**Two-pole DC moulded case circuit breaker, hand operated**

**Who needs it**
- Builders of solar combiner boxes and battery cabinets. They need one device that protects a circuit and isolates it for service.

**Electrical duty**
- 1000 V DC, 63 A. Current may flow in either direction.
- The two poles are wired in series with the load and open together.
- It trips on overload and short circuit without an auxiliary supply. It trips at once somewhere between 5 and 10 times rated current.
- It breaks faults up to 20 kA and lasts 4,000 operations at rated load.
- Heat is at most 16 W in total, in cabinet air up to 40 °C.
- It meets IEC 60947-2, isolation included.

**In the hand**
- Contact speed doesn't depend on the user.
- It trips even if the handle is held.
- The handle can't stay at OFF while a contact is welded.
- A tripped breaker looks different from one switched off.
- Handle force is at most 60 N, resetting included.
- The trip can be tried by hand at the yearly service.
- Finger-safe from the front (IP20).

**Fits into**
- Existing panels: two M4 screws, 142 mm apart on the centre line.
- M8 cable lugs (8.4 mm hole, 16 mm² cable), two at each end, 36 mm apart, tightened from the front to 10 N m.
- At most 200 mm long, 85 mm wide and 150 mm deep over the handle in any position.
- At most 2.2 kg.

**Business**
- 30,000 a year.
- Middle of the market: cost matters, but not ahead of safe breaking.
- We are a switchgear maker with machining, assembly, plating, press and moulding shops. Outside suppliers offer castings, extrusions, springs, electronics, sintered parts, rubber, turned parts and standard hardware.

# The design

**An arc that never passes zero**

Direct current has no zero crossing, so the breaker must raise an arc voltage above the 1000 V supply and hold it there. A short arc between two steel plates drops about 25 to 30 V. Fifty such gaps give 1250 to 1500 V, and the two poles in series can share them.

I put 24 plates and a top runner in each pole. With the fixed conductor below, that makes 25 gaps. The plates are 0.8 mm thick at 2 mm pitch, so the runner lies 73 mm above the panel. All fifty gaps in one pole would lift it to 123 mm and raise the handle with it, from 135 to 185 mm against the 150 allowed.

Permanent magnets beside a long gap would need fewer plates, but they drive the arc one way only, and a battery reverses its current. I use the circuit's own field instead. The line conductor is folded so that current approaches the contact from the side away from the terminal and returns along the moving arm. Conductor, arc and arm form a U, which pushes the arc into the plates whichever way the current flows. The price is a weak push at small currents.

Each pole's gas leaves through seven slots at the line end, about 450 mm² in all. The arm's slot toward the mechanism is about 240 mm².

**Where the mechanism goes**

The terminals fix the poles at 36 mm pitch. Each plate stack is 31 mm wide with its insulating cheeks. The mechanism is also about 31 mm wide, so a separate bay for it would make 93 mm before any walls, and 85 is the limit. It therefore stands over one pole, behind the arc chamber, and an insulating crossbar drives both arms. The case becomes 77 mm wide and 180 long. The panel screws pass between the terminal pockets.

This makes the mechanism live. The handle gets an insulating skirt that slides under a hood moulded in one with the main cover, so no joint opens beside the handle's slot.

**Opening faster than the hand**

A handle linked straight to the contacts moves them at the user's speed and can't trip while held. I choose a spring-driven toggle whose upper end hangs on a latched cradle. Two springs pull the knee toward the top of the lever. Moving the handle carries their line across the upper pivot, and the toggle snaps. If the latch lets go, the toggle loses its fixed end and collapses, whatever the handle does.

Each spring has 1.3 mm wire and 27 coils, about 5.7 N/mm. Stretched 8.6 mm when ON, it pulls 49 N. After a trip the springs centre the handle between its two end positions. On a welded pole the knee stays on the ON side of the lever's pivot, so the springs return the handle to ON. I estimate that torque at 320 N mm.

The crossbar turns 34°. The arm uses 4° of that as overtravel, so the tip turns 30° and opens about 24 mm per pole. The contact spring gives about 21 N/mm × 3.5 mm = 74 N at 12 mm from the pivot. At the tip, 50 mm out, that is 18 N, or about 16 N once the pins have taken up their play.

**One strip for both kinds of fault**

An electronic trip would need a DC sensor and a supply. A heated bimetal and a magnetic armature need neither. The heater is manganin, 12 × 2 mm, with about 73 mm in circuit. That is 1.4 mΩ, or 5.5 W at 63 A. Copper of that size would give only 0.2 W and hardly warm the bimetal. The same strip passes through a steel yoke as its single turn, and its field pulls the armature.

The bimetal's screw should move about 2.4 mm when hot. The first 0.6 mm is a set gap. The remaining 1.8 mm, acting 18 mm below the trip bar's axis, lifts the 11 mm sear about 1.1 mm, and the latch's step is 0.8 mm high. A button under the face cover turns the same bar.

**Materials and processes at 30,000 a year**

- **Base and main cover:** compression-moulded BMC with 0.5° draft. It stands heat and doesn't soften under the terminals as a thermoplastic would. The crossbar is pressed phenolic.
- **Rear and face covers, terminal shrouds, handle, button, trip bar, keeper:** injection moulded in flame-retardant PA6, PC and glass-filled PBT.
- **Copper straps, heaters, frame, lever, yoke, armature:** progressive dies. The copper is 2.5 mm thick, so M2.5 screws get one diameter of thread. Thinner sheet gets drawn collars.
- **Plates:** 48 per breaker is 1.4 million a year, which pays for a die of their own. They are nickel plated and staked into fibre cheeks.
- **Cradle, latch, sear:** blanked C45, hardened, because they slide under load.
- **Pins:** cold headed. The knee pin is also case-hardened and ground.
- **Contact tips:** sintered silver-tin oxide, 2 mm thick, brazed on.
- **Bought:** screws, nuts, terminal bolts, washers, rivets, the arms' dowel pins and the lugs' heat-shrink sleeves. The springs are coiled to our sizes.

**Building it**

The tips are brazed and the braids welded first. Releases, chutes and mechanism are built on the bench. The arms are pinned into the crossbar, and the mechanism drops over it. The terminal nuts go into the base, followed by conductors, releases, the switch and the crossbar keeper. Sixteen M2.5 screws from behind pull down the conductors, releases and frame, and two M4 screws join the braid lugs to the heaters. The main cover will hold the keeper.

The releases are calibrated through the open load end. Then come chutes, vent plates, end plates, caps, handle and main cover, followed by button and face cover. The rear cover hides the live screw heads. The terminal bolts follow, and a shroud goes over each end last, held by one screw. The panel builder takes it off to fit the lugs.

**Check against the brief**

- **1000 V, either direction:** 1250 to 1500 V of arc voltage by calculation; to be tested. Small currents are the main doubt, as nothing but their own weak field moves the arc. If it stalls, the plates' notch must change. One pole alone gives only 625 to 750 V, too little if an earth fault bypasses the other on an earthed supply; the buyer must say whether that can occur.
- **20 kA, and 4,000 operations:** to be tested. About 2 mm of overtravel is left for wear.
- **Overload trip:** to be tested; the bimetal's hot movement is an estimate. Nothing corrects it for air temperature, so the set gap must be worked out to hold 63 A at 40 °C.
- **Instant trip at 5 to 10 times:** estimated at 8; to be tested. With all play against it, the second pole lifts the sear about 1.1 mm, and the latch's step is 0.8 mm high. Flat tails on the armatures would lift it only 0.9 mm, so their ends are stepped 0.3 mm toward the trip bar. That still leaves them 0.35 mm clear of it.
- **Heat, 16 W:** 11 W in the heaters and about 14 W in all, estimated; to be tested, along with the heater's temperature near 105 °C.
- **IEC 60947-2 and isolation:** to be tested. The loose-potential plates shorten the air path across the open contacts, so 24 mm between tips proves nothing alone. The gaps along that path have to be added up first.
- **Contact speed, trip with the handle held, tripped position:** met in geometry. The toggle snaps about 25° into the handle's 33°; with the handle held at ON, the freed cradle still falls 22.5° and parts the contacts; the tripped handle rests 14° from ON, 19° from OFF.
- **No OFF on a weld:** met in geometry; the return torque is to be tested.
- **Handle, 60 N:** estimated at 30 to 50 N when resetting; to be tested.
- **Trip by hand:** met. The button's 1.8 mm travel, less 0.3 mm of clearance, acts 12 mm from the bar's axis and lifts the sear 1.4 mm; the step is 0.8 mm.
- **IP20:** met from the front by dimensions, with the shrouds on and the lugs sleeved. The test finger is 12 mm thick and would reach the bolts through the cover's 18 mm notches. The shrouds close these and leave 4 mm slots in their end walls and gaps of up to 8 mm at their sides. Their slots for the lugs are 14 mm wide, and a sleeved barrel of about 10 mm leaves 2 mm on each side. Below the barrels the slots are open toward the panel, and a finger led in there from the end can still touch a live terminal. That stays open until a closing piece behind the barrels is drawn. The barrels reach beyond the shrouds, so four heat-shrink sleeves, 40 mm long, are to come with every breaker; they aren't in the model yet. They start under the shroud and end on the cable's insulation.
- **Panel screws and lugs:** met, at 142 and 36 mm, with key access from the front, to the lugs while the shrouds are off. The 10 N m on the trapped nuts is to be tested.
- **Size:** met, 199 × 77 × 135 mm against 200 × 85 × 150, with the shrouds on and the handle upright, its highest point.
- **Mass:** about 1.9 kg expected against 2.2, but not shown; the pieces' weights, braids included, must be summed.
- **Cost:** not costed.

Two more hazards remain open. The joint between base and cover has no gasket, only lips that overlap by 12 mm. If arc gas gets through, it needs one. And arc gas leaves past the live line terminals, where it can flash over between them or burn someone. Only about 20 mm of air would lie between the bare lugs, so a fin of the shroud stands between them, in the groove of the case's end. The shroud is closed toward the front. Seven slots a pole in its end wall, about 590 mm² against the vents' 450, let the gas out lengthways, and some leaves at the sides and toward the panel, where it can flash over to earthed metal. The 20 kA test, with the shrouds on, must show that they stay on and how much free space the gas needs. Whether the existing panels have it is a question for the buyer.

design.py (build123d, millimetres) builds the pieces and their assembly, and ends with product, the parts list, where each made piece names the folder of its shop programs. Part 1 of 2:

FILE: design.py
"""Two-pole DC moulded case circuit breaker, 63 A, 1000 V.

Most pieces are drawn with X along the case (toward the line end), Y from the rear face
toward the handle and Z across the poles. 
The mechanism counts as live: the case and the handle's skirt insulate it."""
from math import radians, tan

from build123d import *


def polar(radius, angle):
    return Vector(radius, 0).rotate(Axis.Z, angle)


VOLTS, AMPS = 1000, 63

# Case
LENGTH, WIDTH, DEPTH = 180, 77, 103  # length and width at the seam
SEAM, SEAT, SLAB = 78, 27, 92  # depths of the seam, the terminal seats and the cover's front slab
DRAFT, GAP = 0.5, 0.2
POLE = 18
POLES = (-POLE, POLE)  # the mechanism sits over the first
POCKET, COVER_POCKET, BOLT_NOTCH = 24, 22, 18
GROOVE_W, GROOVE_DEPTH = 2.4, 4  # for a pole barrier
FIXING_X, FIXING_D, WAIST_Y = 71, 4.5, 30  # ISO 273 clearance for M4 panel screws, at the waist of the cored hole
FIXINGS = [(-FIXING_X, 0), (FIXING_X, 0)]
PANEL_T = 2.5  # rear cover and face cover
REAR_L, REAR_W, REAR_TAB = 175, 68.4, (-51, 9.5)
REAR_SCREWS = [(x, z) for x in (-FIXING_X, FIXING_X) for z in (-17.5, 17.5)]
FLOOR, LEDGE, ROOF = 9, 16, 97
CHAMBER_X, CHAMBER_W, PARTITION = 65, 33.6, (24, 26.5)
LIP_H, LIP_T, SPIGOT_D = 12, 1.8, 8.4  # the base's walls go on into the cover
END_PLATE_X, END_PLATE_W, FIBRE_T = -68.7, 26, 1.5
FACE_L, FACE_W, FACE_Y = 128, 71, DEPTH - PANEL_T
FACE_SCREWS = [(-58, 0), (58, 0)]
SUNK_L, SINK_D = 9.5, 6.3  # ISO 7050 ST2.9 screws in ISO 15065 countersinks
COVER_SCREWS, COVER_SCREW_Y = [(x, z) for x in (-76, 76) for z in (-33.4, 33.4)], 98
SHROUD_X, SHROUD_Y, SHROUD_W, SHROUD_SCREWS = 99.5, 20, 62, [(-81, 0), (81, 0)]  # the shrouds end within the 200 allowed

# Current path
BOLT_X, BOLT_HOLE, NUT_H = 80, 8.4, 6.8  # M8 terminals for lugs with an 8.4 hole
BOLTS = [(x, z) for x in (-BOLT_X, BOLT_X) for z in POLES]
COPPER_T, STRAP_W, PAD_W, PAD_L, PAD_END = 2.5, 16, 22.6, 22, 89
PAD_TOP, PAD_MID = SEAT + COPPER_T, SEAT + COPPER_T / 2
PAD_SCREW_X, PAD_SCREW_Z, LINE_SCREW_X, HEATER_SCREW_X = 71, 7.5, 46, -48
LOOP_X, LOOP_H, RUNNER_END = (29, 61), 10.5, 56  # centre line of the folded conductor
LOOP_Y = FLOOR + COPPER_T / 2
LINE_PATH = [(PAD_END, PAD_MID), (LOOP_X[1], PAD_MID), (LOOP_X[1], LOOP_Y), (LOOP_X[0], LOOP_Y),
             (LOOP_X[0], LOOP_Y + LOOP_H), (RUNNER_END, LOOP_Y + LOOP_H)]
CONTACT_X, TIP_T = 38, 2
CONTACT_Y = LOOP_Y + LOOP_H + COPPER_T / 2 + TIP_T
ARM_T, ARM_H, ARM_L, SILL_X = 3, 9, 55, 10.5
HEEL_X, TAIL_X, WELL_X, WELL_Y = -9, -4, 8.5, -12  # the arm's heel and spring, from the crossbar's axis
BRAID_X, BRAID_W = -12, 6  # middle and width of the braids' weld on the arm
LUG_X, LUG_L, LUG_W, LUG_SCREW_D = -38.5, 12, 21, 4

# Arc chute: 25 arcs a pole at 25 to 30 V each
PLATES, PLATE_T, PLATE_PITCH, PLATE_Y = 24, 0.8, 2, 25
PLATE_X, PLATE_ENDS, PLATE_W = 45, (-16, 12), 28
TAB_W, TAB_XS = 4, (-9, 3)  # on one side, and mirrored on the other
CHEEK_L, CAP_T, VENT_X = 35.2, 2, 63.7
CAP_Y = SEAM - CAP_T - 0.1
HOOK_DOWN = [(-6.5, -10), (-6.5, PLATE_T / 2), (PLATE_ENDS[1], PLATE_T / 2)]  # centre line of the upper runner

# Release
HEATER_T, HEATER_W, HEATER_X, HEATER_TOP, LAP_X, LAP_Y = 2, 12, -56, 59, -64, (46, 55)
LOAD_PATH = [(-PAD_END, PAD_MID), (LAP_X + COPPER_T / 2, PAD_MID), (LAP_X + COPPER_T / 2, LAP_Y[1])]
HEATER_PATH = [(LUG_X + LUG_L / 2, FLOOR + HEATER_T / 2), (HEATER_X, FLOOR + HEATER_T / 2), (HEATER_X, HEATER_TOP),
               (LAP_X - HEATER_T / 2, HEATER_TOP), (LAP_X - HEATER_T / 2, LAP_Y[0])]
BIMETAL_T, BIMETAL_X, BIMETAL_Y = 1, HEATER_X + HEATER_T / 2, (16, 71)
RIVET_YS, RIVET_HOLE, GAP_STUD_D, PUSH_Y = (20.5, 27.5), 2.6, 3.8, 67
BOW_Y, BOW, SET_GAP = 32, 4, 0.6  # where the hot bimetal bends, by how many degrees, and its screw's gap
SHIM_T, YOKE_T, YOKE_Z = 0.5, 2, 8.7  # washers keep the yoke from shunting the heater
YOKE_X, RIVET_L = HEATER_X - HEATER_T / 2 - SHIM_T, BIMETAL_T + HEATER_T + SHIM_T + YOKE_T
ARMATURE, ARMATURE_T, ARMATURE_OFF, ARMATURE_Z, PULL_IN = Vector(-51.2, 52), 1.5, 3.8, 11.2, 8
STRIKE_Y, TAIL_STEP = 70, 0.3  # where the armature's tail strikes the trip bar, and its step toward it
YOKE_PATH = [(x - ARMATURE.X, z) for x, z in
             ((-40, -YOKE_Z), (YOKE_X - YOKE_T / 2, -YOKE_Z), (YOKE_X - YOKE_T / 2, YOKE_Z), (-40, YOKE_Z))]
ARMATURE_PATH = [(-5, -ARMATURE_Z), (ARMATURE_OFF + ARMATURE_T / 2, -ARMATURE_Z),
                 (ARMATURE_OFF + ARMATURE_T / 2, ARMATURE_Z), (-5, ARMATURE_Z)]

# Pivots of the mechanism when ON
# The knee passes the lever's pivot only when the contacts have parted: on a welded pole the springs pull the handle back to ON.
CROSSBAR, DRIVE, KNEE, LINK = Vector(-12, 32), Vector(4, 23), Vector(0, 52), Vector(-4.6, 80)
LEVER, CRADLE, LATCH, TRIP = Vector(-9, 51), Vector(15, 74), Vector(-33, 64), Vector(-44, 85)
SWING, FOLD, OPEN, CRADLE_FALL, UNLATCH, TRIP_TURN = 33, 30.8, 34, 22.5, 11.5, 8  # degrees
WIPE, BLOW_OFF = 4, 7  # the arm's turn in the crossbar; the play of the pins takes 1.7 of the wipe
RESET_SWING, RESET_FOLD, RESET_LIFT = 35, 34.2, 2.5  # handle, upper link and cradle, pressed past OFF so that the latch drops in
TRIPPED = 14  # the springs centre the tripped handle here
STEEL_T, STEEL_BEND = 1.5, 1
PIN_HOLE, STUD_HOLE, RIVET_HOLE_D, DOWEL_HOLE, ARMATURE_HOLE = 4, 5, 3.2, 4.1, 2.5
PLAY, HEAD_H, HOOK_D, HOOK_W = 0.1, 0.8, 3.2, 1.6
ARM_PIN_L, DRIVE_PIN_L, KNEE_PIN_L = 24, 31.5, 21
JOURNAL_D, JOURNAL_L, BLOCK_W, SPACER_D, SPACER_L = 12, 68, 26, 6, 11.9
ARM_BORE_L = ARM_PIN_L + 0.6
CRADLE_T, CRADLE_R, CATCH_Y, HORN = 2, 43.5, 70.5, 120
UPPER_Z, LOWER_Z, SPRING_Z, LEVER_Z, FRAME_Z = 1.1, 2.7, 7.9, 11.6, 13.3  # from the pole's middle
ROLLER_L = 2 * LEVER_Z - PLAY
FEET_X, FOOT_W, FOOT_SCREW_Z = (-27, 17), 12, 7.5
WEB_Y, WEB_X, HOOK_X, RESET = 54, (-3, 15), 8.5, polar(43, 67.6)  # on the upright lever
LEVER_PATH = [(z * (LEVER_Z + STEEL_T / 2), y) for z, y in
              ((-1, -6), (-1, WEB_Y + STEEL_T / 2), (1, WEB_Y + STEEL_T / 2), (1, -6))]
FRAME_PATH = [(STEEL_T / 2, 60), (STEEL_T / 2, LEDGE - CROSSBAR.Y + STEEL_T / 2), (-9.5, LEDGE - CROSSBAR.Y + STEEL_T / 2)]
SKIRT_R, SKIRT_T, SKIRT_END, SKIRT_W, GRIP_R, GRIP_T, GRIP_W = 60, 2.5, Vector(44, 42.6), 28.2, 84, 8, 12
HOOD_R, HOOD_W, SLOT_X = SKIRT_R + SKIRT_T + 0.3, CHAMBER_W - 4, (-24.5, 26.2)
PADDLE_T, NECK_Y, SEAR_L, SEAR_H, EYE_R, LATCH_SPRING_Y = 2.5, 70, LATCH.X - TRIP.X, 0.8, 4.2, 74.5
BUTTON_X, BUTTON_D, BUTTON_TRAVEL, BUTTON_WELL, FLANGE_T = -56, 7, 1.8, 89, 1.5

# Coil springs: wire, outside, active coils, free and fitted length
HOOK = LEVER + Vector(HOOK_X, WEB_Y - 0.1).rotate(Axis.Z, -SWING / 2)
SPRINGS = {"Main spring": (1.3, 7, 27, 39.8, round((HOOK - KNEE).length - (PIN_HOLE - PLAY) / 2, 1)),  # 44 long when tripped
           "Contact spring": (1.2, 7, 5, 16, WELL_X - TAIL_X),
           "Bias spring": (0.35, 6, 3.5, 11, round(ARMATURE.X + ARMATURE_OFF - BIMETAL_X - BIMETAL_T, 1)),
           "Latch spring": (0.3, 4.2, 6, 13, SEAR_L - 1 - PADDLE_T / 2),
           "Button spring": (0.5, 5.6, 6, 13, FACE_Y - FLANGE_T - BUTTON_WELL)}

# Screws from behind, with locking patches, by the depth of the face that they pull down
SCREW_D, CLAMPED = 2.5, 3.5  # each has one diameter of thread, in a drawn collar where the sheet is thinner
INNER_SCREWS = {SEAT: [(s * PAD_SCREW_X, p + z) for p in POLES for s in (1, -1) for z in (-PAD_SCREW_Z, PAD_SCREW_Z)],
                FLOOR: [(x, p) for p in POLES for x in (LINE_SCREW_X, HEATER_SCREW_X)],
                LEDGE: [(x, -POLE + z) for x in FEET_X for z in (-FOOT_SCREW_Z, FOOT_SCREW_Z)]}

LOW, CUT, KEEP = (Align.CENTER, Align.CENTER, Align.MIN), Mode.SUBTRACT, Mode.INTERSECT


def to_rear(y):
    """Plan at depth y, (X, Z), facing the rear."""
    return Plane.XZ.offset(-y)


def to_front(y):
    """Plan at depth y, (X, -Z), facing the handle."""
    return Plane((0, y, 0), x_dir=(1, 0, 0), z_dir=(0, 1, 0))


def span(x0, x1, y0, y1, mode=Mode.ADD):
    with Locations(((x0 + x1) / 2, (y0 + y1) / 2)):
        Rectangle(abs(x1 - x0), abs(y1 - y0), mode=mode)


def discs(d, *places, mode=Mode.ADD):
    with Locations(*places):
        Circle(d / 2, mode=mode)


def strip(path, thickness, radius):
    """Section of a bent strip along its centre line; radius is the inner one."""
    with BuildSketch() as section:
        with BuildLine():
            FilletPolyline(*path, radius=radius + thickness / 2)
        trace(line_width=thickness)
    return section.sketch


def rounded(*corners):
    """Outline through corners (x, y, radius)."""
    with BuildSketch() as outline:
        Polygon(*[corner[:2] for corner in corners], align=None)
        for x, y, radius in corners:
            if radius:
                fillet(outline.vertices().sort_by_distance((x, y, 0))[0], radius)
    return outline.sketch


def core(plane, d, places, depth):
    """Round holes left by drafted core pins; d is their size at the plane."""
    with BuildSketch(plane) as pins:
        discs(d, *places)
    extrude(pins.sketch, depth, taper=DRAFT, mode=CUT)


def collars(y, thickness, *places, thread=SCREW_D):
    """Drawn and tapped collars on a sheet whose underside lies at depth y."""
    for d, mode in ((thread + thickness, Mode.ADD), (thread, CUT)):
        with BuildSketch(to_rear(y)) as rounds:
            discs(d, *places)
        extrude(rounds.sketch, -thread, mode=mode)


def case_block(plane, depth):
    """The case's outside, drafted from the seam, with barrier grooves in the ends and half grooves at the corners."""
    x, z = LENGTH / 2, WIDTH / 2
    with BuildPart() as block:
        with BuildSketch(plane):
            Polygon((0, 0), (x - GROOVE_DEPTH, 0), (x - GROOVE_DEPTH, GROOVE_W / 2), (x, GROOVE_W / 2), (x, z - 0.6),
                    (x - 2.2, z - 0.6), (x - 2.2, z - 1.5), (x - 3.4, z - 1.5), (x - 4.4, z), (0, z), align=None)
            mirror(about=Plane.XZ)
            mirror(about=Plane.YZ)
        extrude(amount=depth, taper=DRAFT)
    return block.part


def rear_plan(grow=0):
    """The rear cover's outline, grown by a gap for its recess."""
    with BuildSketch() as plan:
        Rectangle(REAR_L + 2 * grow, REAR_W + 2 * grow)
        span(REAR_TAB[0] - grow, REAR_TAB[1] + grow, 0, WIDTH / 2 - 0.7 + 5 * grow)
        with GridLocations(REAR_L, 0, 2, 1):
            RectangleRounded(9.4 - 2 * grow, 9.4 - 2 * grow, 1.5, mode=CUT)
        with GridLocations(2 * FIXING_X, 0, 2, 1):
            Circle(4.2 - 2 * grow, mode=CUT)
            SlotOverall(17.6 - 4 * grow, 4 - 4 * grow, mode=CUT)
    return plan.sketch


def face_plan(grow=0):
    """The face cover's outline, which goes round the handle's hood."""
    with BuildSketch() as plan:
        RectangleRounded(FACE_L + 2 * grow, FACE_W + 2 * grow, 2)
        with Locations((LEVER.X, WIDTH / 2 - 0.5)):
            RectangleRounded(86 - 2 * grow, WIDTH - 2 * grow, 2, mode=CUT)
    return plan.sketch


def lips(grow=0, mode=Mode.ADD):
    """Tongues on the three long walls and spigots round the panel screws."""
    with BuildSketch(to_front(SEAM)) as tongues:
        with GridLocations(0, 2 * POLE + CHAMBER_W + LIP_T, 1, 2):
            Rectangle(2 * (FIXING_X + grow), LIP_T + 2 * grow)
        Rectangle(2 * FIXING_X, 2 * POLE - CHAMBER_W + 2 * grow)
    with BuildSketch(to_front(SEAM)) as spigots:
        discs(SPIGOT_D + 2 * grow, *FIXINGS)
    for plan in (tongues, spigots):
        extrude(plan.sketch, LIP_H + grow, taper=DRAFT, mode=mode)


def make_base():
    slope = tan(radians(DRAFT))
    with BuildPart() as base:
        add(case_block(to_rear(SEAM), SEAM))
        lips()
        with BuildSketch(to_rear(PANEL_T)):
            add(rear_plan(GAP))
        extrude(amount=PANEL_T, mode=CUT)
        with BuildSketch(to_rear(SEAM)):  # mechanism and arc chambers
            for z in POLES:
                span(-CHAMBER_X, PARTITION[0], z - CHAMBER_W / 2, z + CHAMBER_W / 2)
                span(PARTITION[1], CHAMBER_X, z - CHAMBER_W / 2, z + CHAMBER_W / 2)
        extrude(amount=SEAM - FLOOR, taper=DRAFT, mode=CUT)
        with BuildSketch(to_rear(SEAM)):  # terminal pockets and end plate slots
            with GridLocations(2 * BOLT_X, 2 * POLE, 2, 2):
                Rectangle(40, POCKET)
            with Locations([(END_PLATE_X, z) for z in POLES]):
                Rectangle(FIBRE_T + 1.1, END_PLATE_W + 1.4)
        extrude(amount=SEAM - SEAT, taper=DRAFT, mode=CUT)
        with BuildSketch(to_rear(SEAM)):  # slots for the arms
            with Locations([(PARTITION[0], z) for z in POLES]):
                Rectangle(12, ARM_T + 2)
        extrude(amount=SEAM - CONTACT_Y + 1, taper=DRAFT, mode=CUT)
        with BuildSketch(to_front(FLOOR)):  # ledges for the frame
            span(LUG_X + LUG_L / 2 + 0.3, FEET_X[0] + 5.5, -35, 35)
            span(FEET_X[1] - 7, PARTITION[0] + 1, -35, 35)
        extrude(amount=LEDGE - FLOOR, taper=DRAFT)
        for x, width, y in ((CROSSBAR.X, JOURNAL_D + 1.4, CROSSBAR.Y), (TRIP.X - 0.5, 11, NECK_Y - 1)):
            with BuildSketch(to_rear(SEAM + LIP_H)):  # crossbar and trip bar pass the centre wall
                with Locations((x, 0)):
                    Rectangle(width, 8)
            extrude(amount=SEAM + LIP_H - y, taper=DRAFT, mode=CUT)
        with Locations(CROSSBAR):
            Cylinder(JOURNAL_D / 2 + 0.15, 8, mode=CUT)
        with BuildPart():  # saddles under the crossbar's ends; one locates the frame
            with BuildSketch(to_front(FLOOR)):
                with Locations((CROSSBAR.X, 0)), GridLocations(0, 2 * POLE + BLOCK_W + 4.6, 1, 2):
                    Rectangle(JOURNAL_D - 0.6, 4)
            extrude(amount=CROSSBAR.Y - 4 - FLOOR, taper=DRAFT)
            with Locations(CROSSBAR):
                Cylinder(JOURNAL_D / 2 + 0.15, WIDTH, mode=CUT)
        with BuildSketch(to_rear(SEAT)):  # traps for ISO 4032 M8 nuts
            with Locations(BOLTS):
                RegularPolygon(6.7, 6, major_radius=False, rotation=30)
        extrude(amount=NUT_H, taper=DRAFT, mode=CUT)
        core(to_rear(SEAT), 9, BOLTS, 14)
        with BuildSketch(to_front(PANEL_T)):  # coring under the terminals
            with Locations([(x, z + side) for x, z in BOLTS for side in (-10.5, 10.5)]):
                RectangleRounded(8, 4, 1)
        extrude(amount=15, taper=DRAFT, mode=CUT)
        for y, places in INNER_SCREWS.items():
            with BuildSketch(to_rear(y - CLAMPED)):
                discs(5.6, *places)
            extrude(amount=y - CLAMPED - PANEL_T, taper=-DRAFT, mode=CUT)
            with Locations(to_rear(y - CLAMPED)), Locations(places):
                Hole(SCREW_D / 2 + GAP, CLAMPED)
        core(to_front(PANEL_T), 10, [(LUG_X, z) for z in POLES], FLOOR - PANEL_T)  # the lug screws bear on metal
        for plane, depth in ((to_front(0), WAIST_Y), (to_rear(SEAM + LIP_H), SEAM + LIP_H - WAIST_Y)):
            core(plane, FIXING_D + 2 * depth * slope, FIXINGS, depth)
        core(to_front(PANEL_T), 2.5, REAR_SCREWS, SUNK_L - 1)
        core(to_rear(SEAM), 3, COVER_SCREWS, 13.5)
    return base.part


def make_rear_cover():
    with BuildPart() as cover:
        with BuildSketch(to_rear(PANEL_T)):
            add(rear_plan())
        extrude(amount=PANEL_T)
        with Locations(to_rear(0)), Locations(REAR_SCREWS):
            CounterSinkHole(1.6, SINK_D / 2, counter_sink_angle=90)
    return cover.part


def make_main_cover():
    """Its origin lies on the rear face, like the base's."""
    pivot, wall_x = LEVER + (0, 0, -POLE), 47.5
    with BuildPart() as cover:
        add(case_block(to_front(SEAM), DEPTH - SEAM))
        with BuildPart():  # the handle's hood is one with the cover, so that no joint lies near the mechanism
            half, top = HOOD_W / 2 + PANEL_T, HOOD_R + PANEL_T
            with BuildSketch(Plane(pivot, x_dir=(0, 0, 1), z_dir=(-1, 0, 0))):
                add(rounded((-half - 0.3, top - 15, 0), (half + 0.3, top - 15, 0), (half, top, 2), (-half, top, 2)))
            revolve(axis=Axis(pivot, (0, 0, 1)))
            split(bisect_by=to_front(DEPTH))
        with BuildSketch(to_front(SEAM)):  # the wall between these rooms, and their sides, hold the chute's cap down
            for x0, x1 in ((-CHAMBER_X - 1, wall_x), (wall_x + PANEL_T, CHAMBER_X - 2)):
                with Locations([((x0 + x1) / 2, z) for z in POLES]):
                    RectangleRounded(x1 - x0, HOOD_W, 2)
        extrude(amount=ROOF - SEAM, taper=DRAFT, mode=CUT)
        with BuildPart(mode=CUT):  # room for the handle's skirt
            with BuildSketch(to_front(SEAM)):
                span(-CHAMBER_X + 2, wall_x - 2, POLE - HOOD_W / 2, POLE + HOOD_W / 2)
            extrude(amount=HOOD_R, taper=DRAFT)
            with Locations(pivot):
                Cylinder(HOOD_R, WIDTH, mode=KEEP)
        with BuildSketch(to_rear(LEVER.Y + top)):  # the slot's lower end is the reset stop
            with Locations((LEVER.X + sum(SLOT_X) / 2, -POLE)):
                RectangleRounded(SLOT_X[1] - SLOT_X[0], GRIP_W + 1.4, 1)
        extrude(amount=12, taper=DRAFT, mode=CUT)
        lips(GAP, CUT)
        with BuildSketch(to_front(SEAM)):  # room for the side plates
            span(TRIP.X - 7, CRADLE.X + 8, 0, POLE + CHAMBER_W / 2 + LIP_T / 2)
        extrude(amount=LIP_H + GAP, taper=DRAFT, mode=CUT)
        with BuildSketch(to_front(SEAM)):  # terminal pockets
            with GridLocations(2 * BOLT_X + 10, 2 * POLE, 2, 2):
                Rectangle(30, COVER_POCKET)
        extrude(amount=SLAB - SEAM, taper=DRAFT, mode=CUT)
        with BuildSketch(to_front(SLAB)):  # notches for the key
            with GridLocations(2 * BOLT_X + 12, 2 * POLE, 2, 2):
                SlotOverall(30, BOLT_NOTCH)
        extrude(amount=DEPTH - SLAB, taper=DRAFT, mode=CUT)
        with BuildSketch(to_front(FACE_Y)):
            add(face_plan(GAP))
        extrude(amount=PANEL_T, mode=CUT)
        with BuildSketch(to_rear(ROOF)):  # well of the trip button
            discs(BUTTON_D + 6, (BUTTON_X, POLE))
        extrude(amount=ROOF - BUTTON_WELL + 2, taper=DRAFT)
        for d, depth in ((BUTTON_D + 3, FLANGE_T + BUTTON_TRAVEL), (BUTTON_D - 0.4, FACE_Y - BUTTON_WELL)):
            core(to_rear(FACE_Y), d, [(BUTTON_X, POLE)], depth)
        core(to_rear(BUTTON_WELL), 3.8, [(BUTTON_X, POLE)], 3)
        for places, d, head in ((FIXINGS, FIXING_D + 0.4, 8.6), (COVER_SCREWS, 4.1, 7.2)):
            core(to_rear(DEPTH), head, places, DEPTH - COVER_SCREW_Y)
            core(to_front(SEAM), d, places, COVER_SCREW_Y - SEAM)
        core(to_rear(FACE_Y), 2.5, FACE_SCREWS, SUNK_L - 1)
        core(to_rear(DEPTH), 2.5, SHROUD_SCREWS, SUNK_L - 1)
    return cover.part


def make_face_cover():
    """Carries the label and keeps the trip button in."""
    with BuildPart() as cover:
        with BuildSketch(to_front(FACE_Y)):
            add(face_plan())
        extrude(amount=PANEL_T)
        with Locations(to_front(DEPTH)):
            with Locations((BUTTON_X, -POLE)):
                Hole(BUTTON_D / 2 + GAP)
            with Locations(FACE_SCREWS):
                CounterSinkHole(1.6, SINK_D / 2, counter_sink_angle=90)
    return cover.part


def make_terminal_shroud():
    """For the line end, with the base's origin; the load end's is the same, turned round. Its fin parts the poles."""
    wall, top = SHROUD_X - PANEL_T, DEPTH + PANEL_T
    with BuildPart() as shroud:
        with BuildSketch():
            add(strip([(FIXING_X - 2, DEPTH + PANEL_T / 2), (wall + PANEL_T / 2, DEPTH + PANEL_T / 2),
                       (wall + PANEL_T / 2, SHROUD_Y)], PANEL_T, 1))
        extrude(amount=SHROUD_W / 2, both=True)
        with BuildSketch(Plane.ZY.offset(-SHROUD_X)):
            with Locations((0, 68)), GridLocations(2 * POLE, 6.5, 2, 7):  # let the arc's gas out
                SlotOverall(POCKET - 2, 4)
            for z in POLES:  # pass over the lugs' barrels
                span(z - 7, z + 7, SHROUD_Y, 43)
        extrude(amount=PANEL_T, mode=CUT)
        with BuildSketch(Plane.ZY.offset(-wall)):  # the fin reaches into the case's groove
            span(GAP - GROOVE_W / 2, GROOVE_W / 2 - GAP, SHROUD_Y, top - 1)
        extrude(amount=wall - LENGTH / 2 + GROOVE_DEPTH - 0.3, taper=DRAFT)
        with Locations(to_front(top)):
            with Locations((FIXING_X, 0)):  # leaves the panel screw free
                Hole(5)
            with Locations(SHROUD_SCREWS[1]):
                CounterSinkHole(1.6, SINK_D / 2, counter_sink_angle=90)
    return shroud.part


def make_handle():
    """Upright about the lever's pivot."""
    outer, web_top, web_w = SKIRT_R + SKIRT_T, WEB_Y + STEEL_T, WEB_X[1] - WEB_X[0]
    with BuildPart() as handle:
        with BuildSketch(to_rear(SKIRT_R + 1)):  # jaws over the edges of the lever's web
            with Locations((sum(WEB_X) / 2, 0)), GridLocations(web_w + 2.7, 0, 2, 1):
                Rectangle(2.5, GRIP_W)
        extrude(amount=SKIRT_R - WEB_Y + 2, taper=DRAFT)
        with BuildSketch(to_rear(SKIRT_R + 1)):  # pads that rest on it
            with Locations((sum(WEB_X) / 2, 0)), GridLocations(web_w - 1, GRIP_W - 2, 2, 2):
                Rectangle(3, 2)
        extrude(amount=SKIRT_R + 1 - web_top, taper=DRAFT)
        Cylinder(SKIRT_R + 1, SKIRT_W, mode=KEEP)
        with BuildSketch():
            Circle(outer)
            Circle(SKIRT_R, mode=CUT)
            span(-SKIRT_END.X, SKIRT_END.X, SKIRT_END.Y, outer, KEEP)
        extrude(amount=SKIRT_W / 2, both=True)
        with BuildSketch(to_front(SKIRT_R)):
            RectangleRounded(GRIP_T, GRIP_W, 2)
        extrude(amount=GRIP_R - SKIRT_R, taper=DRAFT)
        fillet(handle.faces().sort_by(Axis.Y)[-1].edges(), 1.2)
        with BuildSketch(to_front(SKIRT_R - 1)):
            RectangleRounded(GRIP_T - 4.4, GRIP_W - 4.4, 0.8)
        extrude(amount=GRIP_R - SKIRT_R - 1.5, taper=DRAFT, mode=CUT)
    return handle.part


def make_trip_button():
    """Origin on top of its flange; the dimple takes a pen's tip."""
    stem = FACE_Y - SEAM - 0.1
    with BuildPart() as button:
        with BuildSketch():
            Polygon((0, 0.5), (2, PANEL_T), (BUTTON_D / 2, PANEL_T), (BUTTON_D / 2, 0), (BUTTON_D / 2 + 1.2, 0),
                    (BUTTON_D / 2 + 1.2, -FLANGE_T), (1.75, -FLANGE_T), (1.55, -stem), (0, -stem), align=None)
        revolve(axis=Axis.Y)
    return button.part


# The current path of a pole

def terminal(path, width, side):
    """A bent copper strap that ends in a terminal pad, toward the line (side 1) or the load (-1)."""
    with BuildPart() as strap:
        with BuildSketch():
            add(strip(path, COPPER_T, COPPER_T))
        extrude(amount=PAD_W / 2, both=True)
        with BuildSketch(to_front(0)):
            with Locations((side * (PAD_END - PAD_L / 2), 0)):
                RectangleRounded(PAD_L, PAD_W, 1.5)
            Rectangle(2 * BOLT_X, width)
        extrude(amount=SEAM, mode=KEEP)
        with Locations(to_front(PAD_TOP)):
            with Locations((side * BOLT_X, 0)):
                Hole(BOLT_HOLE / 2)
            with Locations((side * PAD_SCREW_X, -PAD_SCREW_Z), (side * PAD_SCREW_X, PAD_SCREW_Z)):
                Hole(SCREW_D / 2)
    return strap.part


def make_line_conductor():
    with BuildPart() as conductor:
        add(terminal(LINE_PATH, STRAP_W, 1))
        with Locations(to_rear(FLOOR)), Locations((LINE_SCREW_X, 0)):
            Hole(SCREW_D / 2, COPPER_T)
    return conductor.part


def make_load_terminal():
    return terminal(LOAD_PATH, HEATER_W, -1)


def make_loop_support():
    """Fills the conductor's loop and shields its rising leg from the arc."""
    end, height = (LOOP_X[1] - LOOP_X[0] - COPPER_T) / 2 - GAP, LOOP_H - COPPER_T
    with BuildPart() as support:
        with BuildSketch():
            add(rounded((-end, 0, 3), (end, 0, 3), (end, height + 6, 0), (end - 2.4, height + 6, 0),
                        (end - 2.4, height, 0), (-end, height, 3)))
            with Locations((LINE_SCREW_X - sum(LOOP_X) / 2, 0)):  # clears the screw's tip
                Rectangle(4.4, 2, mode=CUT)
        extrude(amount=PLATE_W / 2 - GAP, both=True, taper=DRAFT)
    return support.part


def contact_tip(length, width):
    with BuildPart() as tip:
        with BuildSketch(to_front(0)):
            RectangleRounded(length, width, 0.5)
        extrude(amount=TIP_T)
    return tip.part


def make_fixed_tip():
    return contact_tip(10, 8)


def make_moving_tip():
    return contact_tip(8, 4)


def make_moving_arm():
    """Its tail stands out behind the crossbar, with a braid lapped on each side."""
    under = CONTACT_Y + TIP_T - CROSSBAR.Y
    top, end = under + ARM_H, BRAID_X - BRAID_W / 2
    with BuildPart() as arm:
        with BuildSketch():
            add(rounded((ARM_L, under, 0.8), (ARM_L + 1, top + 5, 1.5), (ARM_L - 3, top + 5, 1.5), (ARM_L - 10, top, 6),
                        (10, top, 6), (4, 7, 4), (end, 7, 2), (end, -2, 2), (HEEL_X, -2, 1.5),
                        (HEEL_X, WELL_Y - 4.5, 1.5), (TAIL_X, WELL_Y - 4.5, 0.8),
                        (TAIL_X, WELL_Y - 1.5, 0), (TAIL_X + 3, WELL_Y - 1.5, 0.8), (TAIL_X + 3, WELL_Y + 1.5, 0.8),
                        (TAIL_X, WELL_Y + 1.5, 0), (TAIL_X, under, 1.5)))
            Circle(DOWEL_HOLE / 2, mode=CUT)
            discs(8, (DRIVE.X - CROSSBAR.X, under - 2.7), mode=CUT)  # clears the drive pin
        extrude(amount=ARM_T / 2, both=True)
    return arm.part


def make_braid_lug():
    """Ends both braids of a pole; a screw from behind draws it onto the heater's foot."""
    with BuildPart() as lug:
        with BuildSketch(to_front(0)):
            RectangleRounded(LUG_L, LUG_W, 1.5)
        extrude(amount=ARM_T)
        collars(0, ARM_T, (0, 0), thread=LUG_SCREW_D)
    return lug.part


def crossbar_block():
    """One pole of the crossbar: slotted for the arm, which stops on a sill, and bored for the contact spring."""
    drive = DRIVE - CROSSBAR
    sill = CONTACT_Y + TIP_T - CROSSBAR.Y - SILL_X * tan(radians(WIPE)) - 0.12
    front, back = Plane.ZY.offset(-24), Plane.ZY.rotated((0, 180, 0)).offset(-9)
    with BuildPart() as block:
        with BuildSketch(Plane.ZY):
            Rectangle(BLOCK_W, 50)
        extrude(amount=24, both=True, taper=DRAFT)
        with BuildSketch():
            add(rounded((0, 9, 0), (-8, 8.8, 6), (-8, WELL_Y - 5.8, 3), (0, WELL_Y - 6, 0), (drive.X, WELL_Y - 5.6, 5),
                        (drive.X + 7, drive.Y, 5), (7, 8.8, 4)))
        extrude(amount=BLOCK_W, both=True, mode=KEEP)
        links = LOWER_Z + STEEL_T + 0.4
        for half_width, floor, end in ((ARM_T / 2 + 0.4, sill, 0), (links, sill, 4.5), (links, drive.Y, SILL_X)):
            with BuildSketch(front):
                span(-half_width, half_width, floor, 15)
            extrude(amount=24 - end, taper=DRAFT, mode=CUT)
        with BuildSketch(front):  # a slot for each lower link keeps it off the arm
            for side in (-1, 1):
                span(side * (LOWER_Z - 0.3), side * links, -25, 0)
        extrude(amount=24 - SILL_X, taper=DRAFT, mode=CUT)
        with BuildSketch(back):
            Rectangle(ARM_T + 0.55, 50)
        extrude(amount=9, taper=DRAFT, mode=CUT)
        with BuildSketch(back):
            discs(7.7, (0, WELL_Y))
        extrude(amount=9 + WELL_X, taper=DRAFT, mode=CUT)
    return block.part


def make_crossbar():
    with BuildPart() as crossbar:
        with Locations([(0, 0, z) for z in POLES]):
            add(crossbar_block())
        for z, length in ((0, 12), (-JOURNAL_L / 2 + 3, 6), (JOURNAL_L / 2 - 3, 6)):
            with Locations((0, 0, z)):
                Cylinder(JOURNAL_D / 2, length)
        with BuildSketch(Plane.ZY):  # draft on the journals' ends
            Rectangle(JOURNAL_L, 50)
        extrude(amount=24, both=True, taper=DRAFT, mode=KEEP)
        with Locations(Plane.XY.offset(JOURNAL_L / 2), Plane.YX.offset(JOURNAL_L / 2)):
            Hole(DOWEL_HOLE / 2, ARM_BORE_L)
        with Locations(DRIVE - CROSSBAR + (0, 0, -POLE)):
            Cylinder(DOWEL_HOLE / 2, BLOCK_W + 1, mode=CUT)
    return crossbar.part


def make_crossbar_keeper():
    """Under the cover, its legs cap the journals on both sides of the second pole; one shuts the centre wall's slot."""
    top, inner, outer = SEAM - CROSSBAR.Y - PLAY, POLE - CHAMBER_W / 2, POLE + CHAMBER_W / 2 - GAP
    with BuildPart() as keeper:
        with BuildSketch(to_rear(top)):
            for z0, z1 in ((-inner, inner + 1.2), (POLE + BLOCK_W / 2 + GAP, outer)):
                span(-JOURNAL_D / 2 - 0.4, JOURNAL_D / 2 + 0.4, z0, z1)
        extrude(amount=top - 4, taper=DRAFT)
        with BuildSketch(to_rear(top)):
            span(-JOURNAL_D / 2 - 2.5, JOURNAL_D / 2 + 2.5, inner + GAP, outer)
        extrude(amount=3, taper=DRAFT)
        Cylinder(JOURNAL_D / 2 + 0.15, WIDTH, mode=CUT)
    return keeper.part


# The arc chute

def tab_places(z):
    return [(side * x, side * z) for side in (-1, 1) for x in TAB_XS]


def make_splitter_plate(staked=True):
    """Every other plate is turned over, so that tabs and notches are staggered. The narrow notch draws the arc in, at load current too."""
    behind = PLATE_W / 2 + FIBRE_T
    with BuildPart() as plate:
        with BuildSketch(to_front(0)):
            span(*PLATE_ENDS, -PLATE_W / 2, PLATE_W / 2)
            fillet(vertices(), 0.8)
            with Locations(tab_places(behind - 2 + (0 if staked else 0.6))):
                Rectangle(TAB_W, 4)
            if staked:  # spread behind the cheeks
                with Locations(tab_places(behind + 0.25)):
                    Rectangle(TAB_W * 1.2, 0.5)
            add(rounded((-17, -6, 0), (-11, -3.6, 5), (0, -3.6, 3), (4.5, 2, 1), (0, 3.6, 3), (-11, 3.6, 5), (-17, 6, 0)), mode=CUT)
        extrude(amount=PLATE_T / 2, both=True)
    return plate.part


def make_arc_runner():
    """Tops the stack. Its tongue hangs before the open arm's horn, takes the arc over and leads it across all the plates."""
    with BuildPart() as runner:
        with BuildSketch():
            add(strip(HOOK_DOWN, PLATE_T, PLATE_T))
        extrude(amount=PLATE_W, both=True)
        with BuildSketch(to_front(-12)):
            span(-5, PLATE_ENDS[1], -PLATE_W / 2, PLATE_W / 2)
            fillet(vertices(), 0.5)
            span(-8, 0, -2, 2)
            discs(3, (PLATE_ENDS[1] - 4, 0), mode=CUT)  # pilot hole
            with Locations([(x, z) for x, z in tab_places(PLATE_W / 2) if x > 0]):
                Rectangle(TAB_W, 2 * FIBRE_T)
        extrude(amount=15, mode=KEEP)
    return runner.part


def make_chute_cap():
    """Lies on the cheeks under the cover, and shuts the arc chamber off from the handle."""
    with BuildPart() as cap:
        with BuildSketch(to_front(0)):
            span(PARTITION[1] + GAP, CHAMBER_X - GAP, GAP - CHAMBER_W / 2, CHAMBER_W / 2 - GAP)
            fillet(vertices(), 1)
        extrude(amount=CAP_T)
    return cap.part


def make_chute_cheek():
    """Origin on the base's floor, under the middle of the plates; the other cheek is the same, turned over."""
    with BuildPart() as cheek:
        with BuildSketch():
            RectangleRounded(CHEEK_L, CAP_Y - FLOOR, 1, align=(Align.CENTER, Align.MIN))
            with Locations([(x * (-1) ** n, PLATE_Y - FLOOR + PLATE_T / 2 + n * PLATE_PITCH) for n in range(PLATES + 1) for x in TAB_XS]):
                Rectangle(TAB_W + PLAY, PLATE_T + PLAY, mode=CUT)
        extrude(amount=FIBRE_T / 2, both=True)
    return cheek.part


def make_end_plate():
    with BuildPart() as plate:
        with BuildSketch():
            RectangleRounded(END_PLATE_W, SEAM - PAD_TOP - PLAY, 1, align=(Align.CENTER, Align.MIN))
        extrude(amount=FIBRE_T / 2, both=True)
    return plate.part


def make_vent_plate():
    """Stands between the cheeks and the chamber's end wall, with slots behind all but the lowest plates of the stack."""
    height = CAP_Y - PAD_TOP
    with BuildPart() as plate:
        with BuildSketch():
            RectangleRounded(CHAMBER_W - 1.4, height, 1, align=(Align.CENTER, Align.MIN))
            with Locations((0, height / 2)), GridLocations(0, 6, 1, 7):
                SlotOverall(POCKET - 2, 3, mode=CUT)
        extrude(amount=FIBRE_T / 2, both=True)
    return plate.part


# The thermal and magnetic release

def make_heater():
    with BuildPart() as heater:
        with BuildSketch():
            add(strip(HEATER_PATH, HEATER_T, HEATER_T))
        extrude(amount=HEATER_W / 2, both=True)
        with Locations(Plane.YZ.offset(BIMETAL_X)), Locations([(y, 0) for y in RIVET_YS]):
            Hole(RIVET_HOLE / 2, HEATER_T)
        collars(FLOOR, HEATER_T, (HEATER_SCREW_X, 0))
        with Locations(to_rear(FLOOR)), Locations((LUG_X, 0)):
            Hole(LUG_SCREW_D / 2 + 0.25, HEATER_T)
    return heater.part


def make_bimetal():
    """Origin at its foot; it lies flat, with the M2 calibration thread at its free end."""
    with BuildPart() as bimetal:
        with BuildSketch():
            RectangleRounded(HEATER_W, BIMETAL_Y[1] - BIMETAL_Y[0], 1.5, align=(Align.CENTER, Align.MIN))
            discs(RIVET_HOLE, *[(0, y - BIMETAL_Y[0]) for y in RIVET_YS], mode=CUT)
            discs(2, (0, PUSH_Y - BIMETAL_Y[0]), mode=CUT)
        extrude(amount=BIMETAL_T)
    return bimetal.part


def make_yoke():
    """About the armature's pin. The legs' receding edges are the pole faces; past the pin they are round, so that they don't pull back."""
    foot, ear = BIMETAL_Y[0] - ARMATURE.Y, ARMATURE_OFF - 0.5
    knee, slope = ARMATURE_OFF * tan(radians(PULL_IN / 2)), tan(radians(PULL_IN))
    with BuildPart() as yoke:
        with BuildSketch(to_rear(0)):
            add(strip(YOKE_PATH, YOKE_T, YOKE_T))
        extrude(amount=40, both=True)
        with BuildSketch():
            add(rounded((-12, foot, 0), (ARMATURE_OFF + (foot + knee) * slope, foot, 1),
                        (ear, (ear - ARMATURE_OFF) / slope - knee, 0), (ear, ear, ear), (-12, ear, 0)))
            Circle(ARMATURE_HOLE / 2, mode=CUT)
        extrude(amount=PAD_W, both=True, mode=KEEP)
        with Locations(Plane.YZ.offset(YOKE_X - ARMATURE.X)), Locations([(y - ARMATURE.Y, 0) for y in RIVET_YS]):
            Hole(RIVET_HOLE / 2)
    return yoke.part


def make_armature():
    """Hangs on two ears. Its tail, bent to set the gap, strikes the trip bar; the gap stud passes through its hole."""
    foot, top, half = BIMETAL_Y[0] - ARMATURE.Y, STRIKE_Y - ARMATURE.Y, ARMATURE_Z - ARMATURE_T - GAP
    inside = Plane.ZY.offset(-ARMATURE_OFF)
    with BuildPart() as armature:
        with BuildSketch(to_rear(0)):
            add(strip(ARMATURE_PATH, ARMATURE_T, ARMATURE_T / 2))
        extrude(amount=4, both=True)
        with BuildSketch():
            add(rounded((-3.6, -4, 3), (6, -4, 0), (6, 4, 0), (-3.6, 4, 3)))
            Circle(ARMATURE_HOLE / 2, mode=CUT)
        extrude(amount=PAD_W, both=True, mode=KEEP)
        with BuildSketch(inside):
            add(rounded((-half, foot, 1), (half, foot, 1), (half, top - 4, 0), (4, top - 4, 0), (4, 8, 2), (-half, 8, 1)))
            discs(5, (0, RIVET_YS[1] - ARMATURE.Y), mode=CUT)
        extrude(amount=-ARMATURE_T)
        with BuildSketch(inside.offset(-TAIL_STEP)):  # the tail's end, stepped toward the trip bar
            add(rounded((4, top - 4, 0), (half, top - 4, 0), (half, top, 1), (4, top, 1)))
        extrude(amount=-ARMATURE_T)
    return armature.part


def make_trip_bar():
    """Hangs on a pin of the frame: a ribbed blade that both releases push, a peg for the latch spring, and a finger under the button."""
    low, neck, top, half = PUSH_Y - 2 - TRIP.Y, NECK_Y - TRIP.Y, SEAM - GAP - TRIP.Y, FRAME_Z - 0.3
    with BuildPart() as bar:
        with Locations((0, 0, -POLE)):
            Cylinder(EYE_R, 2 * POLE)
        with BuildSketch(Plane.ZY):  # the sear stands between the two halves of the hub
            for side in (-1, 1):
                span(side * (CRADLE_T / 2 + PLAY) - POLE, side * half - POLE, -6, 6)
        extrude(amount=6, both=True, taper=DRAFT, mode=KEEP)
        with BuildSketch(Plane.ZY):
            span(-POLE - half, half - POLE, low, -2)
            span(POLE - half, POLE + half, low, top)
            span(-POLE, POLE, neck, top)
            span(-POLE - CRADLE_T / 2 - PLAY, CRADLE_T / 2 + PLAY - POLE, -EYE_R - PLAY, 0, CUT)
        extrude(amount=PADDLE_T / 2, both=True)
        with BuildSketch(Plane.ZY):
            span(-POLE - half + 1, POLE + half - 1, neck + 2, neck + 4.2)
        extrude(amount=5, taper=DRAFT)
        with BuildSketch(Plane.ZY):
            span(POLE - 4, POLE + 4, top - PADDLE_T, top)
        extrude(amount=TRIP.X - BUTTON_X + 2, taper=DRAFT)
        with BuildSketch(Plane.ZY.rotated((0, 180, 0))):
            discs(3, (POLE, LATCH_SPRING_Y - TRIP.Y))
        extrude(amount=PADDLE_T / 2 + 1.5)
        Cylinder(DOWEL_HOLE / 2, WIDTH, mode=CUT)
    return bar.part


def make_sear():
    """Hardened, on the trip bar's pin, so that the latch's load stays in steel; its fork is keyed over the bar's blade."""
    with BuildPart() as sear:
        with BuildSketch():
            add(rounded((-3.8, 0, 0), (-3.8, -7.8, 1), (3.8, -7.8, 1), (3.8, -SEAR_H / 2, 0), (SEAR_L, -SEAR_H / 2, 0), (SEAR_L, 2, 1), (0, 4, 0)))
            Circle(EYE_R)
            span(-PADDLE_T / 2, PADDLE_T / 2, -9, -EYE_R - PLAY, CUT)
            Circle(PIN_HOLE / 2, mode=CUT)
        extrude(amount=CRADLE_T / 2, both=True)
    return sear.part


# The toggle mechanism

def side_plate(side):
    """About the crossbar's axis. Its notch straddles the journal, and the end of its curved slot is the open stop."""
    drive, under = DRIVE - CROSSBAR, LEDGE - CROSSBAR.Y + 2.6
    rear, front = FEET_X[0] - CROSSBAR.X - FOOT_W / 2, FEET_X[1] - CROSSBAR.X + FOOT_W / 2
    latch, cradle, trip = LATCH - CROSSBAR, CRADLE - CROSSBAR, TRIP - CROSSBAR
    with BuildPart() as plate:
        with BuildSketch(Plane.ZY):
            add(strip([(side * z, y) for z, y in FRAME_PATH], STEEL_T, STEEL_BEND))
        extrude(amount=40, both=True)
        with BuildSketch():
            add(rounded((rear, under, 0), (front, under, 0), (front, 18, 10), (cradle.X + 5.5, cradle.Y + 5.5, 5), (-12, 36, 8),
                        (latch.X - 2, trip.Y + 4.5, 4), (trip.X - 4.5, trip.Y + 4.5, 4), (trip.X - 4.5, trip.Y - 4.5, 4),
                        (latch.X - 5.5, trip.Y - 4.5, 1.5), (latch.X - 5.5, latch.Y - 6, 10)))
            for x in FEET_X:
                span(x - CROSSBAR.X - FOOT_W / 2, x - CROSSBAR.X + FOOT_W / 2, under - 5, under)
            Circle(JOURNAL_D / 2 + 0.15, mode=CUT)
            span(-JOURNAL_D / 2 - 0.15, JOURNAL_D / 2 + 0.15, -20, 0, CUT)
            with BuildLine(mode=Mode.PRIVATE) as arc:
                CenterArc((0, 0), drive.length, Vector(1, 0).get_signed_angle(drive, Vector(0, 0, 1)) - 5, OPEN + 4.4)
            SlotArc(arc.wire(), DOWEL_HOLE + 0.3, mode=CUT)
            discs(RIVET_HOLE_D, latch, cradle, trip, LEVER - CROSSBAR, mode=CUT)
        extrude(amount=12, both=True, mode=KEEP)
        collars(LEDGE - CROSSBAR.Y, STEEL_T, *[(x - CROSSBAR.X, side * (FOOT_SCREW_Z - FRAME_Z)) for x in FEET_X])
    return plate.part


def make_inner_side_plate():
    return side_plate(1)


def make_outer_side_plate():
    return side_plate(-1)


def make_lever():
    """Upright about its pivot. The springs hook between pairs of holes in the web; the hollows in the legs are the ON stop."""
    hollow = (CRADLE - LEVER).rotate(Axis.Z, SWING / 2) + polar(3, -24.5)
    with BuildPart() as lever:
        with BuildSketch(Plane.ZY):
            add(strip(LEVER_PATH, STEEL_T, STEEL_BEND))
        extrude(amount=20, both=True)
        with BuildSketch():
            discs(10, (0, 0), RESET)
            span(*WEB_X, WEB_Y - 6, WEB_Y - 3)
            make_hull()
            span(*WEB_X, WEB_Y - 4, WEB_Y + 3)
            discs(SPACER_D + 6, hollow, mode=CUT)
            Circle(STUD_HOLE / 2, mode=CUT)
            discs(PIN_HOLE, RESET, mode=CUT)
        extrude(amount=20, both=True, mode=KEEP)
        with Locations(to_rear(WEB_Y)), Locations((HOOK_X, 0)), GridLocations(4, 2 * SPRING_Z, 2, 2):
            Hole(0.8, STEEL_T)
    return lever.part


def make_cradle():
    """Its ledge hooks under the latch, its rim holds the latch aside when tripped, and the reset roller pushes its horn.

    The horn's flank is so steep that it pushes an unlatched handle back from anywhere.
    """
    link, catch = LINK - CRADLE, CATCH_Y - CRADLE.Y
    touch = LEVER - CRADLE + RESET.rotate(Axis.Z, SWING / 2) - polar(SPACER_D / 2, HORN - 90)
    horn, root, rim_end = touch + polar(3.5, HORN), touch - polar(13, HORN), polar(50, 207.5)
    with BuildPart() as cradle:
        with BuildSketch():
            add(rounded((5.5, -5.5, 5), (5.5, 5.5, 5), (root.X, 5.5, 0), (root.X, root.Y, 0), (horn.X, horn.Y, 1.5),
                        (horn.X - 4, horn.Y - 2, 2), (-38, catch, 1), (-50, catch, 0), (rim_end.X, rim_end.Y, 0),
                        (0.79 * rim_end.X, 0.79 * rim_end.Y, 1), (-34, -10, 3), (-20, -5.5, 10)))
            discs(STUD_HOLE + 4.4, link)
            Circle(CRADLE_R, mode=KEEP)
            discs(PIN_HOLE, (0, 0), mode=CUT)
            discs(STUD_HOLE, link, mode=CUT)
        extrude(amount=CRADLE_T / 2, both=True)
    return cradle.part


def make_latch():
    """The cradle pulls 4.6 beside the pivot and only 6.5 above it, so the freed latch lets go even dry, up to a friction of 0.54.

    While the cradle is pressed past it, its heel stops on the cradle's rim, and the sear stays on its ledge.
    """
    catch, step, tang = CATCH_Y - LATCH.Y, TRIP.Y - SEAR_H / 2 - LATCH.Y, LATCH_SPRING_Y - LATCH.Y
    face, heel, hook, ledge = 3.9, 4.7, 5.9, -2.2
    with BuildPart() as latch:
        with BuildSketch():
            add(rounded((-1, 0, 0), (face, 0, 0), (heel, catch - 1.9, 1), (face - 0.3, catch, 0.5),
                        (hook, catch, 0), (hook, catch + 2, 1), (face, catch + 5, 2),
                        (face + 1, step + 0.3, 0.5), (0, step + SEAR_H, 0), (0, step, 0), (ledge, step, 0.5), (ledge, step - 3, 1),
                        (-1, step - 4.5, 1), (-1, tang + 1, 0), (-3, tang + 1, 0.6), (-3, tang - 1, 0.6), (-1, tang - 1, 0)))
            Circle(4.5)
            Circle(PIN_HOLE / 2, mode=CUT)
        extrude(amount=CRADLE_T / 2, both=True)
    return latch.part


def make_upper_link():
    """About its pin in the cradle; its nose meets the cradle's spacer just after the toggle is straight."""
    with BuildPart() as link:
        with BuildSketch():
            discs(8, (0, 0))
            discs(9, KNEE - LINK)
            discs(6, CRADLE - LINK + polar(3 + SPACER_D / 2, 236))
            make_hull()
            Circle(RIVET_HOLE_D / 2, mode=CUT)
            discs(PIN_HOLE, KNEE - LINK, mode=CUT)
        extrude(amount=STEEL_T / 2, both=True)
    return link.part


def make_lower_link():
    with BuildPart() as link:
        with BuildSketch():
            SlotCenterPoint((KNEE - DRIVE) / 2, (0, 0), 9)
            Circle(DOWEL_HOLE / 2, mode=CUT)
            discs(PIN_HOLE, KNEE - DRIVE, mode=CUT)
        extrude(amount=STEEL_T / 2, both=True)
    return link.part


def pin(*steps, z=0):
    """Round steps (diameter, length), one on another from z upward."""
    with BuildPart() as stack:
        for d, length in steps:
            with Locations((0, 0, z)):
                Cylinder(d / 2, length, align=LOW)
            z += length
    return stack.part


def tail(hole, grip, riveted):
    """Steps of a rivet's tail through a sheet: with its flat head, or as long as the head's metal needs."""
    d = hole - PLAY
    return [(d, grip), (1.5 * hole, HEAD_H)] if riveted else [(d, grip + HEAD_H * (1.5 * hole / d) ** 2)]


def shoulder_pin(hole, length, riveted):
    end = tail(RIVET_HOLE_D, STEEL_T, riveted)
    return pin(*end[::-1], (hole - PLAY, length), *end, z=-length / 2 - sum(step[1] for step in end))


def make_frame_pin(riveted=True):
    return shoulder_pin(PIN_HOLE, 2 * FRAME_Z, riveted)


def make_link_pin(riveted=True):
    return shoulder_pin(STUD_HOLE, 2 * UPPER_Z, riveted)


def make_lever_stud(riveted=True):
    return pin((STUD_HOLE - PLAY, FRAME_Z - LEVER_Z), *tail(RIVET_HOLE_D, STEEL_T, riveted))


def make_reset_pin(riveted=True):
    grip = 2 * (LEVER_Z + STEEL_T)
    return pin((1.5 * PIN_HOLE, HEAD_H), *tail(PIN_HOLE, grip, riveted), z=-grip / 2 - HEAD_H)


def make_drive_pin():
    """Floats 1.1 between the chamber's walls, and always reaches through both side plates."""
    return pin((DOWEL_HOLE - PLAY, DRIVE_PIN_L), z=-DRIVE_PIN_L / 2)


def make_armature_pin():
    """Knurled under its head, where it is pressed into one ear of the armature."""
    return pin((1.5 * ARMATURE_HOLE, HEAD_H), (ARMATURE_HOLE + 0.04, ARMATURE_T), (ARMATURE_HOLE - PLAY, 2 * ARMATURE_Z + 1),
               z=-ARMATURE_Z - ARMATURE_T / 2 - HEAD_H)


def make_gap_stud(riveted=True):
    """Rivets the release together and guides the bias spring; its head is the armature's back stop. Brass, so that no field clings to it."""
    end = tail(RIVET_HOLE, RIVET_L, riveted)
    reach = ARMATURE.X + ARMATURE_OFF + ARMATURE_T - BIMETAL_X - BIMETAL_T
    return pin(*end[::-1], (GAP_STUD_D, reach), (6.5, 1), z=-sum(step[1] for step in end))


def make_knee_pin(finished=True):
    """Its collar is caught between the upper links; the springs' hooks lie in its grooves."""
    with BuildPart() as knee:
        Cylinder((PIN_HOLE - PLAY if finished else PIN_HOLE) / 2, KNEE_PIN_L)
        Cylinder(SPACER_D / 2, CRADLE_T)
        if finished:
            with Locations((0, 0, -SPRING_Z - HOOK_W / 2), (0, 0, SPRING_Z - HOOK_W / 2)):
                add(tube(PIN_HOLE, HOOK_D, HOOK_W), mode=CUT)
    return knee.part


def tube(outer, bore, length):
    with BuildPart() as piece:
        Cylinder(outer / 2, length, align=LOW)
        Hole(bore / 2)
    return piece.part


def make_spacer():
    """Two leave 0.8 of end float to cradle and latch."""
    return tube(SPACER_D, PIN_HOLE, SPACER_L)


def make_reset_roller():
    """On the reset pin, it also keeps the lever's legs apart and on their studs."""
    return tube(SPACER_D, PIN_HOLE, ROLLER_L)


def coil(name):
    # the main springs' hooks go on round the knee pin and through the lever's web
    wire, outer, _, _, fitted = SPRINGS[name]
    return tube(outer, outer - 2 * wire, fitted)


def make_main_spring():
    return coil("Main spring")


def make_contact_spring():
    return coil("Contact spring")


def make_bias_spring():
    return coil("Bias spring")


def make_latch_spring():
    return coil("Latch spring")


def make_button_spring():
    return coil("Button spring")


# Standard parts

def screw(d, length, head_d, head_h, tip=0, sunk=False):
    """Cross-recessed screw: a pan head above z = 0, or a countersunk one below it."""
    top = 0 if sunk else head_h
    with BuildPart() as part:
        with BuildSketch(Plane.XZ):
            head = ([(d / 2, -head_h, 0), (head_d / 2, (head_d - d) / 2 - head_h, 0), (head_d / 2, 0, 0)] if sunk
                    else [(d / 2, 0, 0), (head_d / 2, 0, 0), (head_d / 2, top, head_h / 2)])
            add(rounded((0, -length, 0), (0.1 * d if tip else 0.38 * d, -length, 0), (d / 2, (tip or 0.12 * d) - length, 0),
                        *head, (0, top, 0)))
        revolve(axis=Axis.Z)
        for angle in (0, 90):
            with BuildSketch(Plane.XZ.rotated((0, 0, angle))):
                Polygon((-0.3 * head_d, top), (0, top - 0.7 * head_h - 0.4), (0.3 * head_d, top), align=None)
            extrude(amount=0.12 * d, both=True, mode=CUT)
    return part.part


def nut(d, flats, height):
    with BuildPart() as part:
        with BuildSketch():
            RegularPolygon(flats / 2, 6, major_radius=False, rotation=30)
            Circle(d / 2, mode=CUT)
        extrude(amount=height)
    return part.part


def dowel(length):
    with BuildPart() as part:
        Cylinder(2, length, align=LOW)
        chamfer(part.edges().filter_by(GeomType.CIRCLE), 0.4)
    return part.part


def make_terminal_bolt():
    with BuildPart() as bolt:
        add(pin((8, 16), (13, 8), z=-16))
        ends = bolt.edges().sort_by(Axis.Z)
        chamfer([ends[0], ends[-1]], 0.6)
        with BuildSketch(Plane.XY.offset(8)):
            RegularPolygon(3, 6, major_radius=False)
        extrude(amount=-4.4, mode=CUT)
    return bolt.part


def make_rivet():
    with BuildPart() as rivet:
        with BuildSketch(Plane.XZ):
            with BuildLine():
                Polyline((2.2, 0), (1.25, 0), (1.25, -RIVET_L), (2.2, -RIVET_L))
                RadiusArc((2.2, -RIVET_L), (0, -RIVET_L - 1.5), 2.4)
                Line((0, -RIVET_L - 1.5), (0, 1.5))
                RadiusArc((0, 1.5), (2.2, 0), 2.4)
            make_face()
        revolve(axis=Axis.Z)
    return rivet.part


STAND = Pos(0, 0, SHROUD_X) * Plane.ZY.location
FRONT, REAR, LINE, LOAD = Rot(-90, 0, 0), Rot(90, 0, 0), Rot(0, 90, 0), Rot(0, -90, 0)  # where a piece's Z points


def at(x=0, y=0, z=0):
    return STAND * Pos(x, y, z)


def on(pivot, z=0, pole=-POLE):
    """At a pivot, z from the middle of a pole."""
    return at(pivot.X, pivot.Y, pole + z)


def point(pivot, z=-POLE):
    return list(at(pivot.X, pivot.Y, z).position)


def way(x, y, z=0):
    return [-z, y, x]

if __name__ == "__main__":
    SIDES, TILT = (-1, 1), Rot(0, 0, -SWING / 2)
    spring_way = (HOOK - KNEE).normalized()
    plate, cheek, arm, spacer = make_splitter_plate(), make_chute_cheek(), make_moving_arm(), make_spacer()
    sunk_screw, inner_screw, rivet = screw(2.9, SUNK_L, 5.5, 1.7, 2.3, sunk=True), screw(SCREW_D, 6, 5, 2.1), make_rivet()
    assembly = Compound(children=[
        at() * make_base(),  # Base-1
        at() * make_rear_cover(),  # Rear cover-1
        at() * make_main_cover(),  # Main cover-1
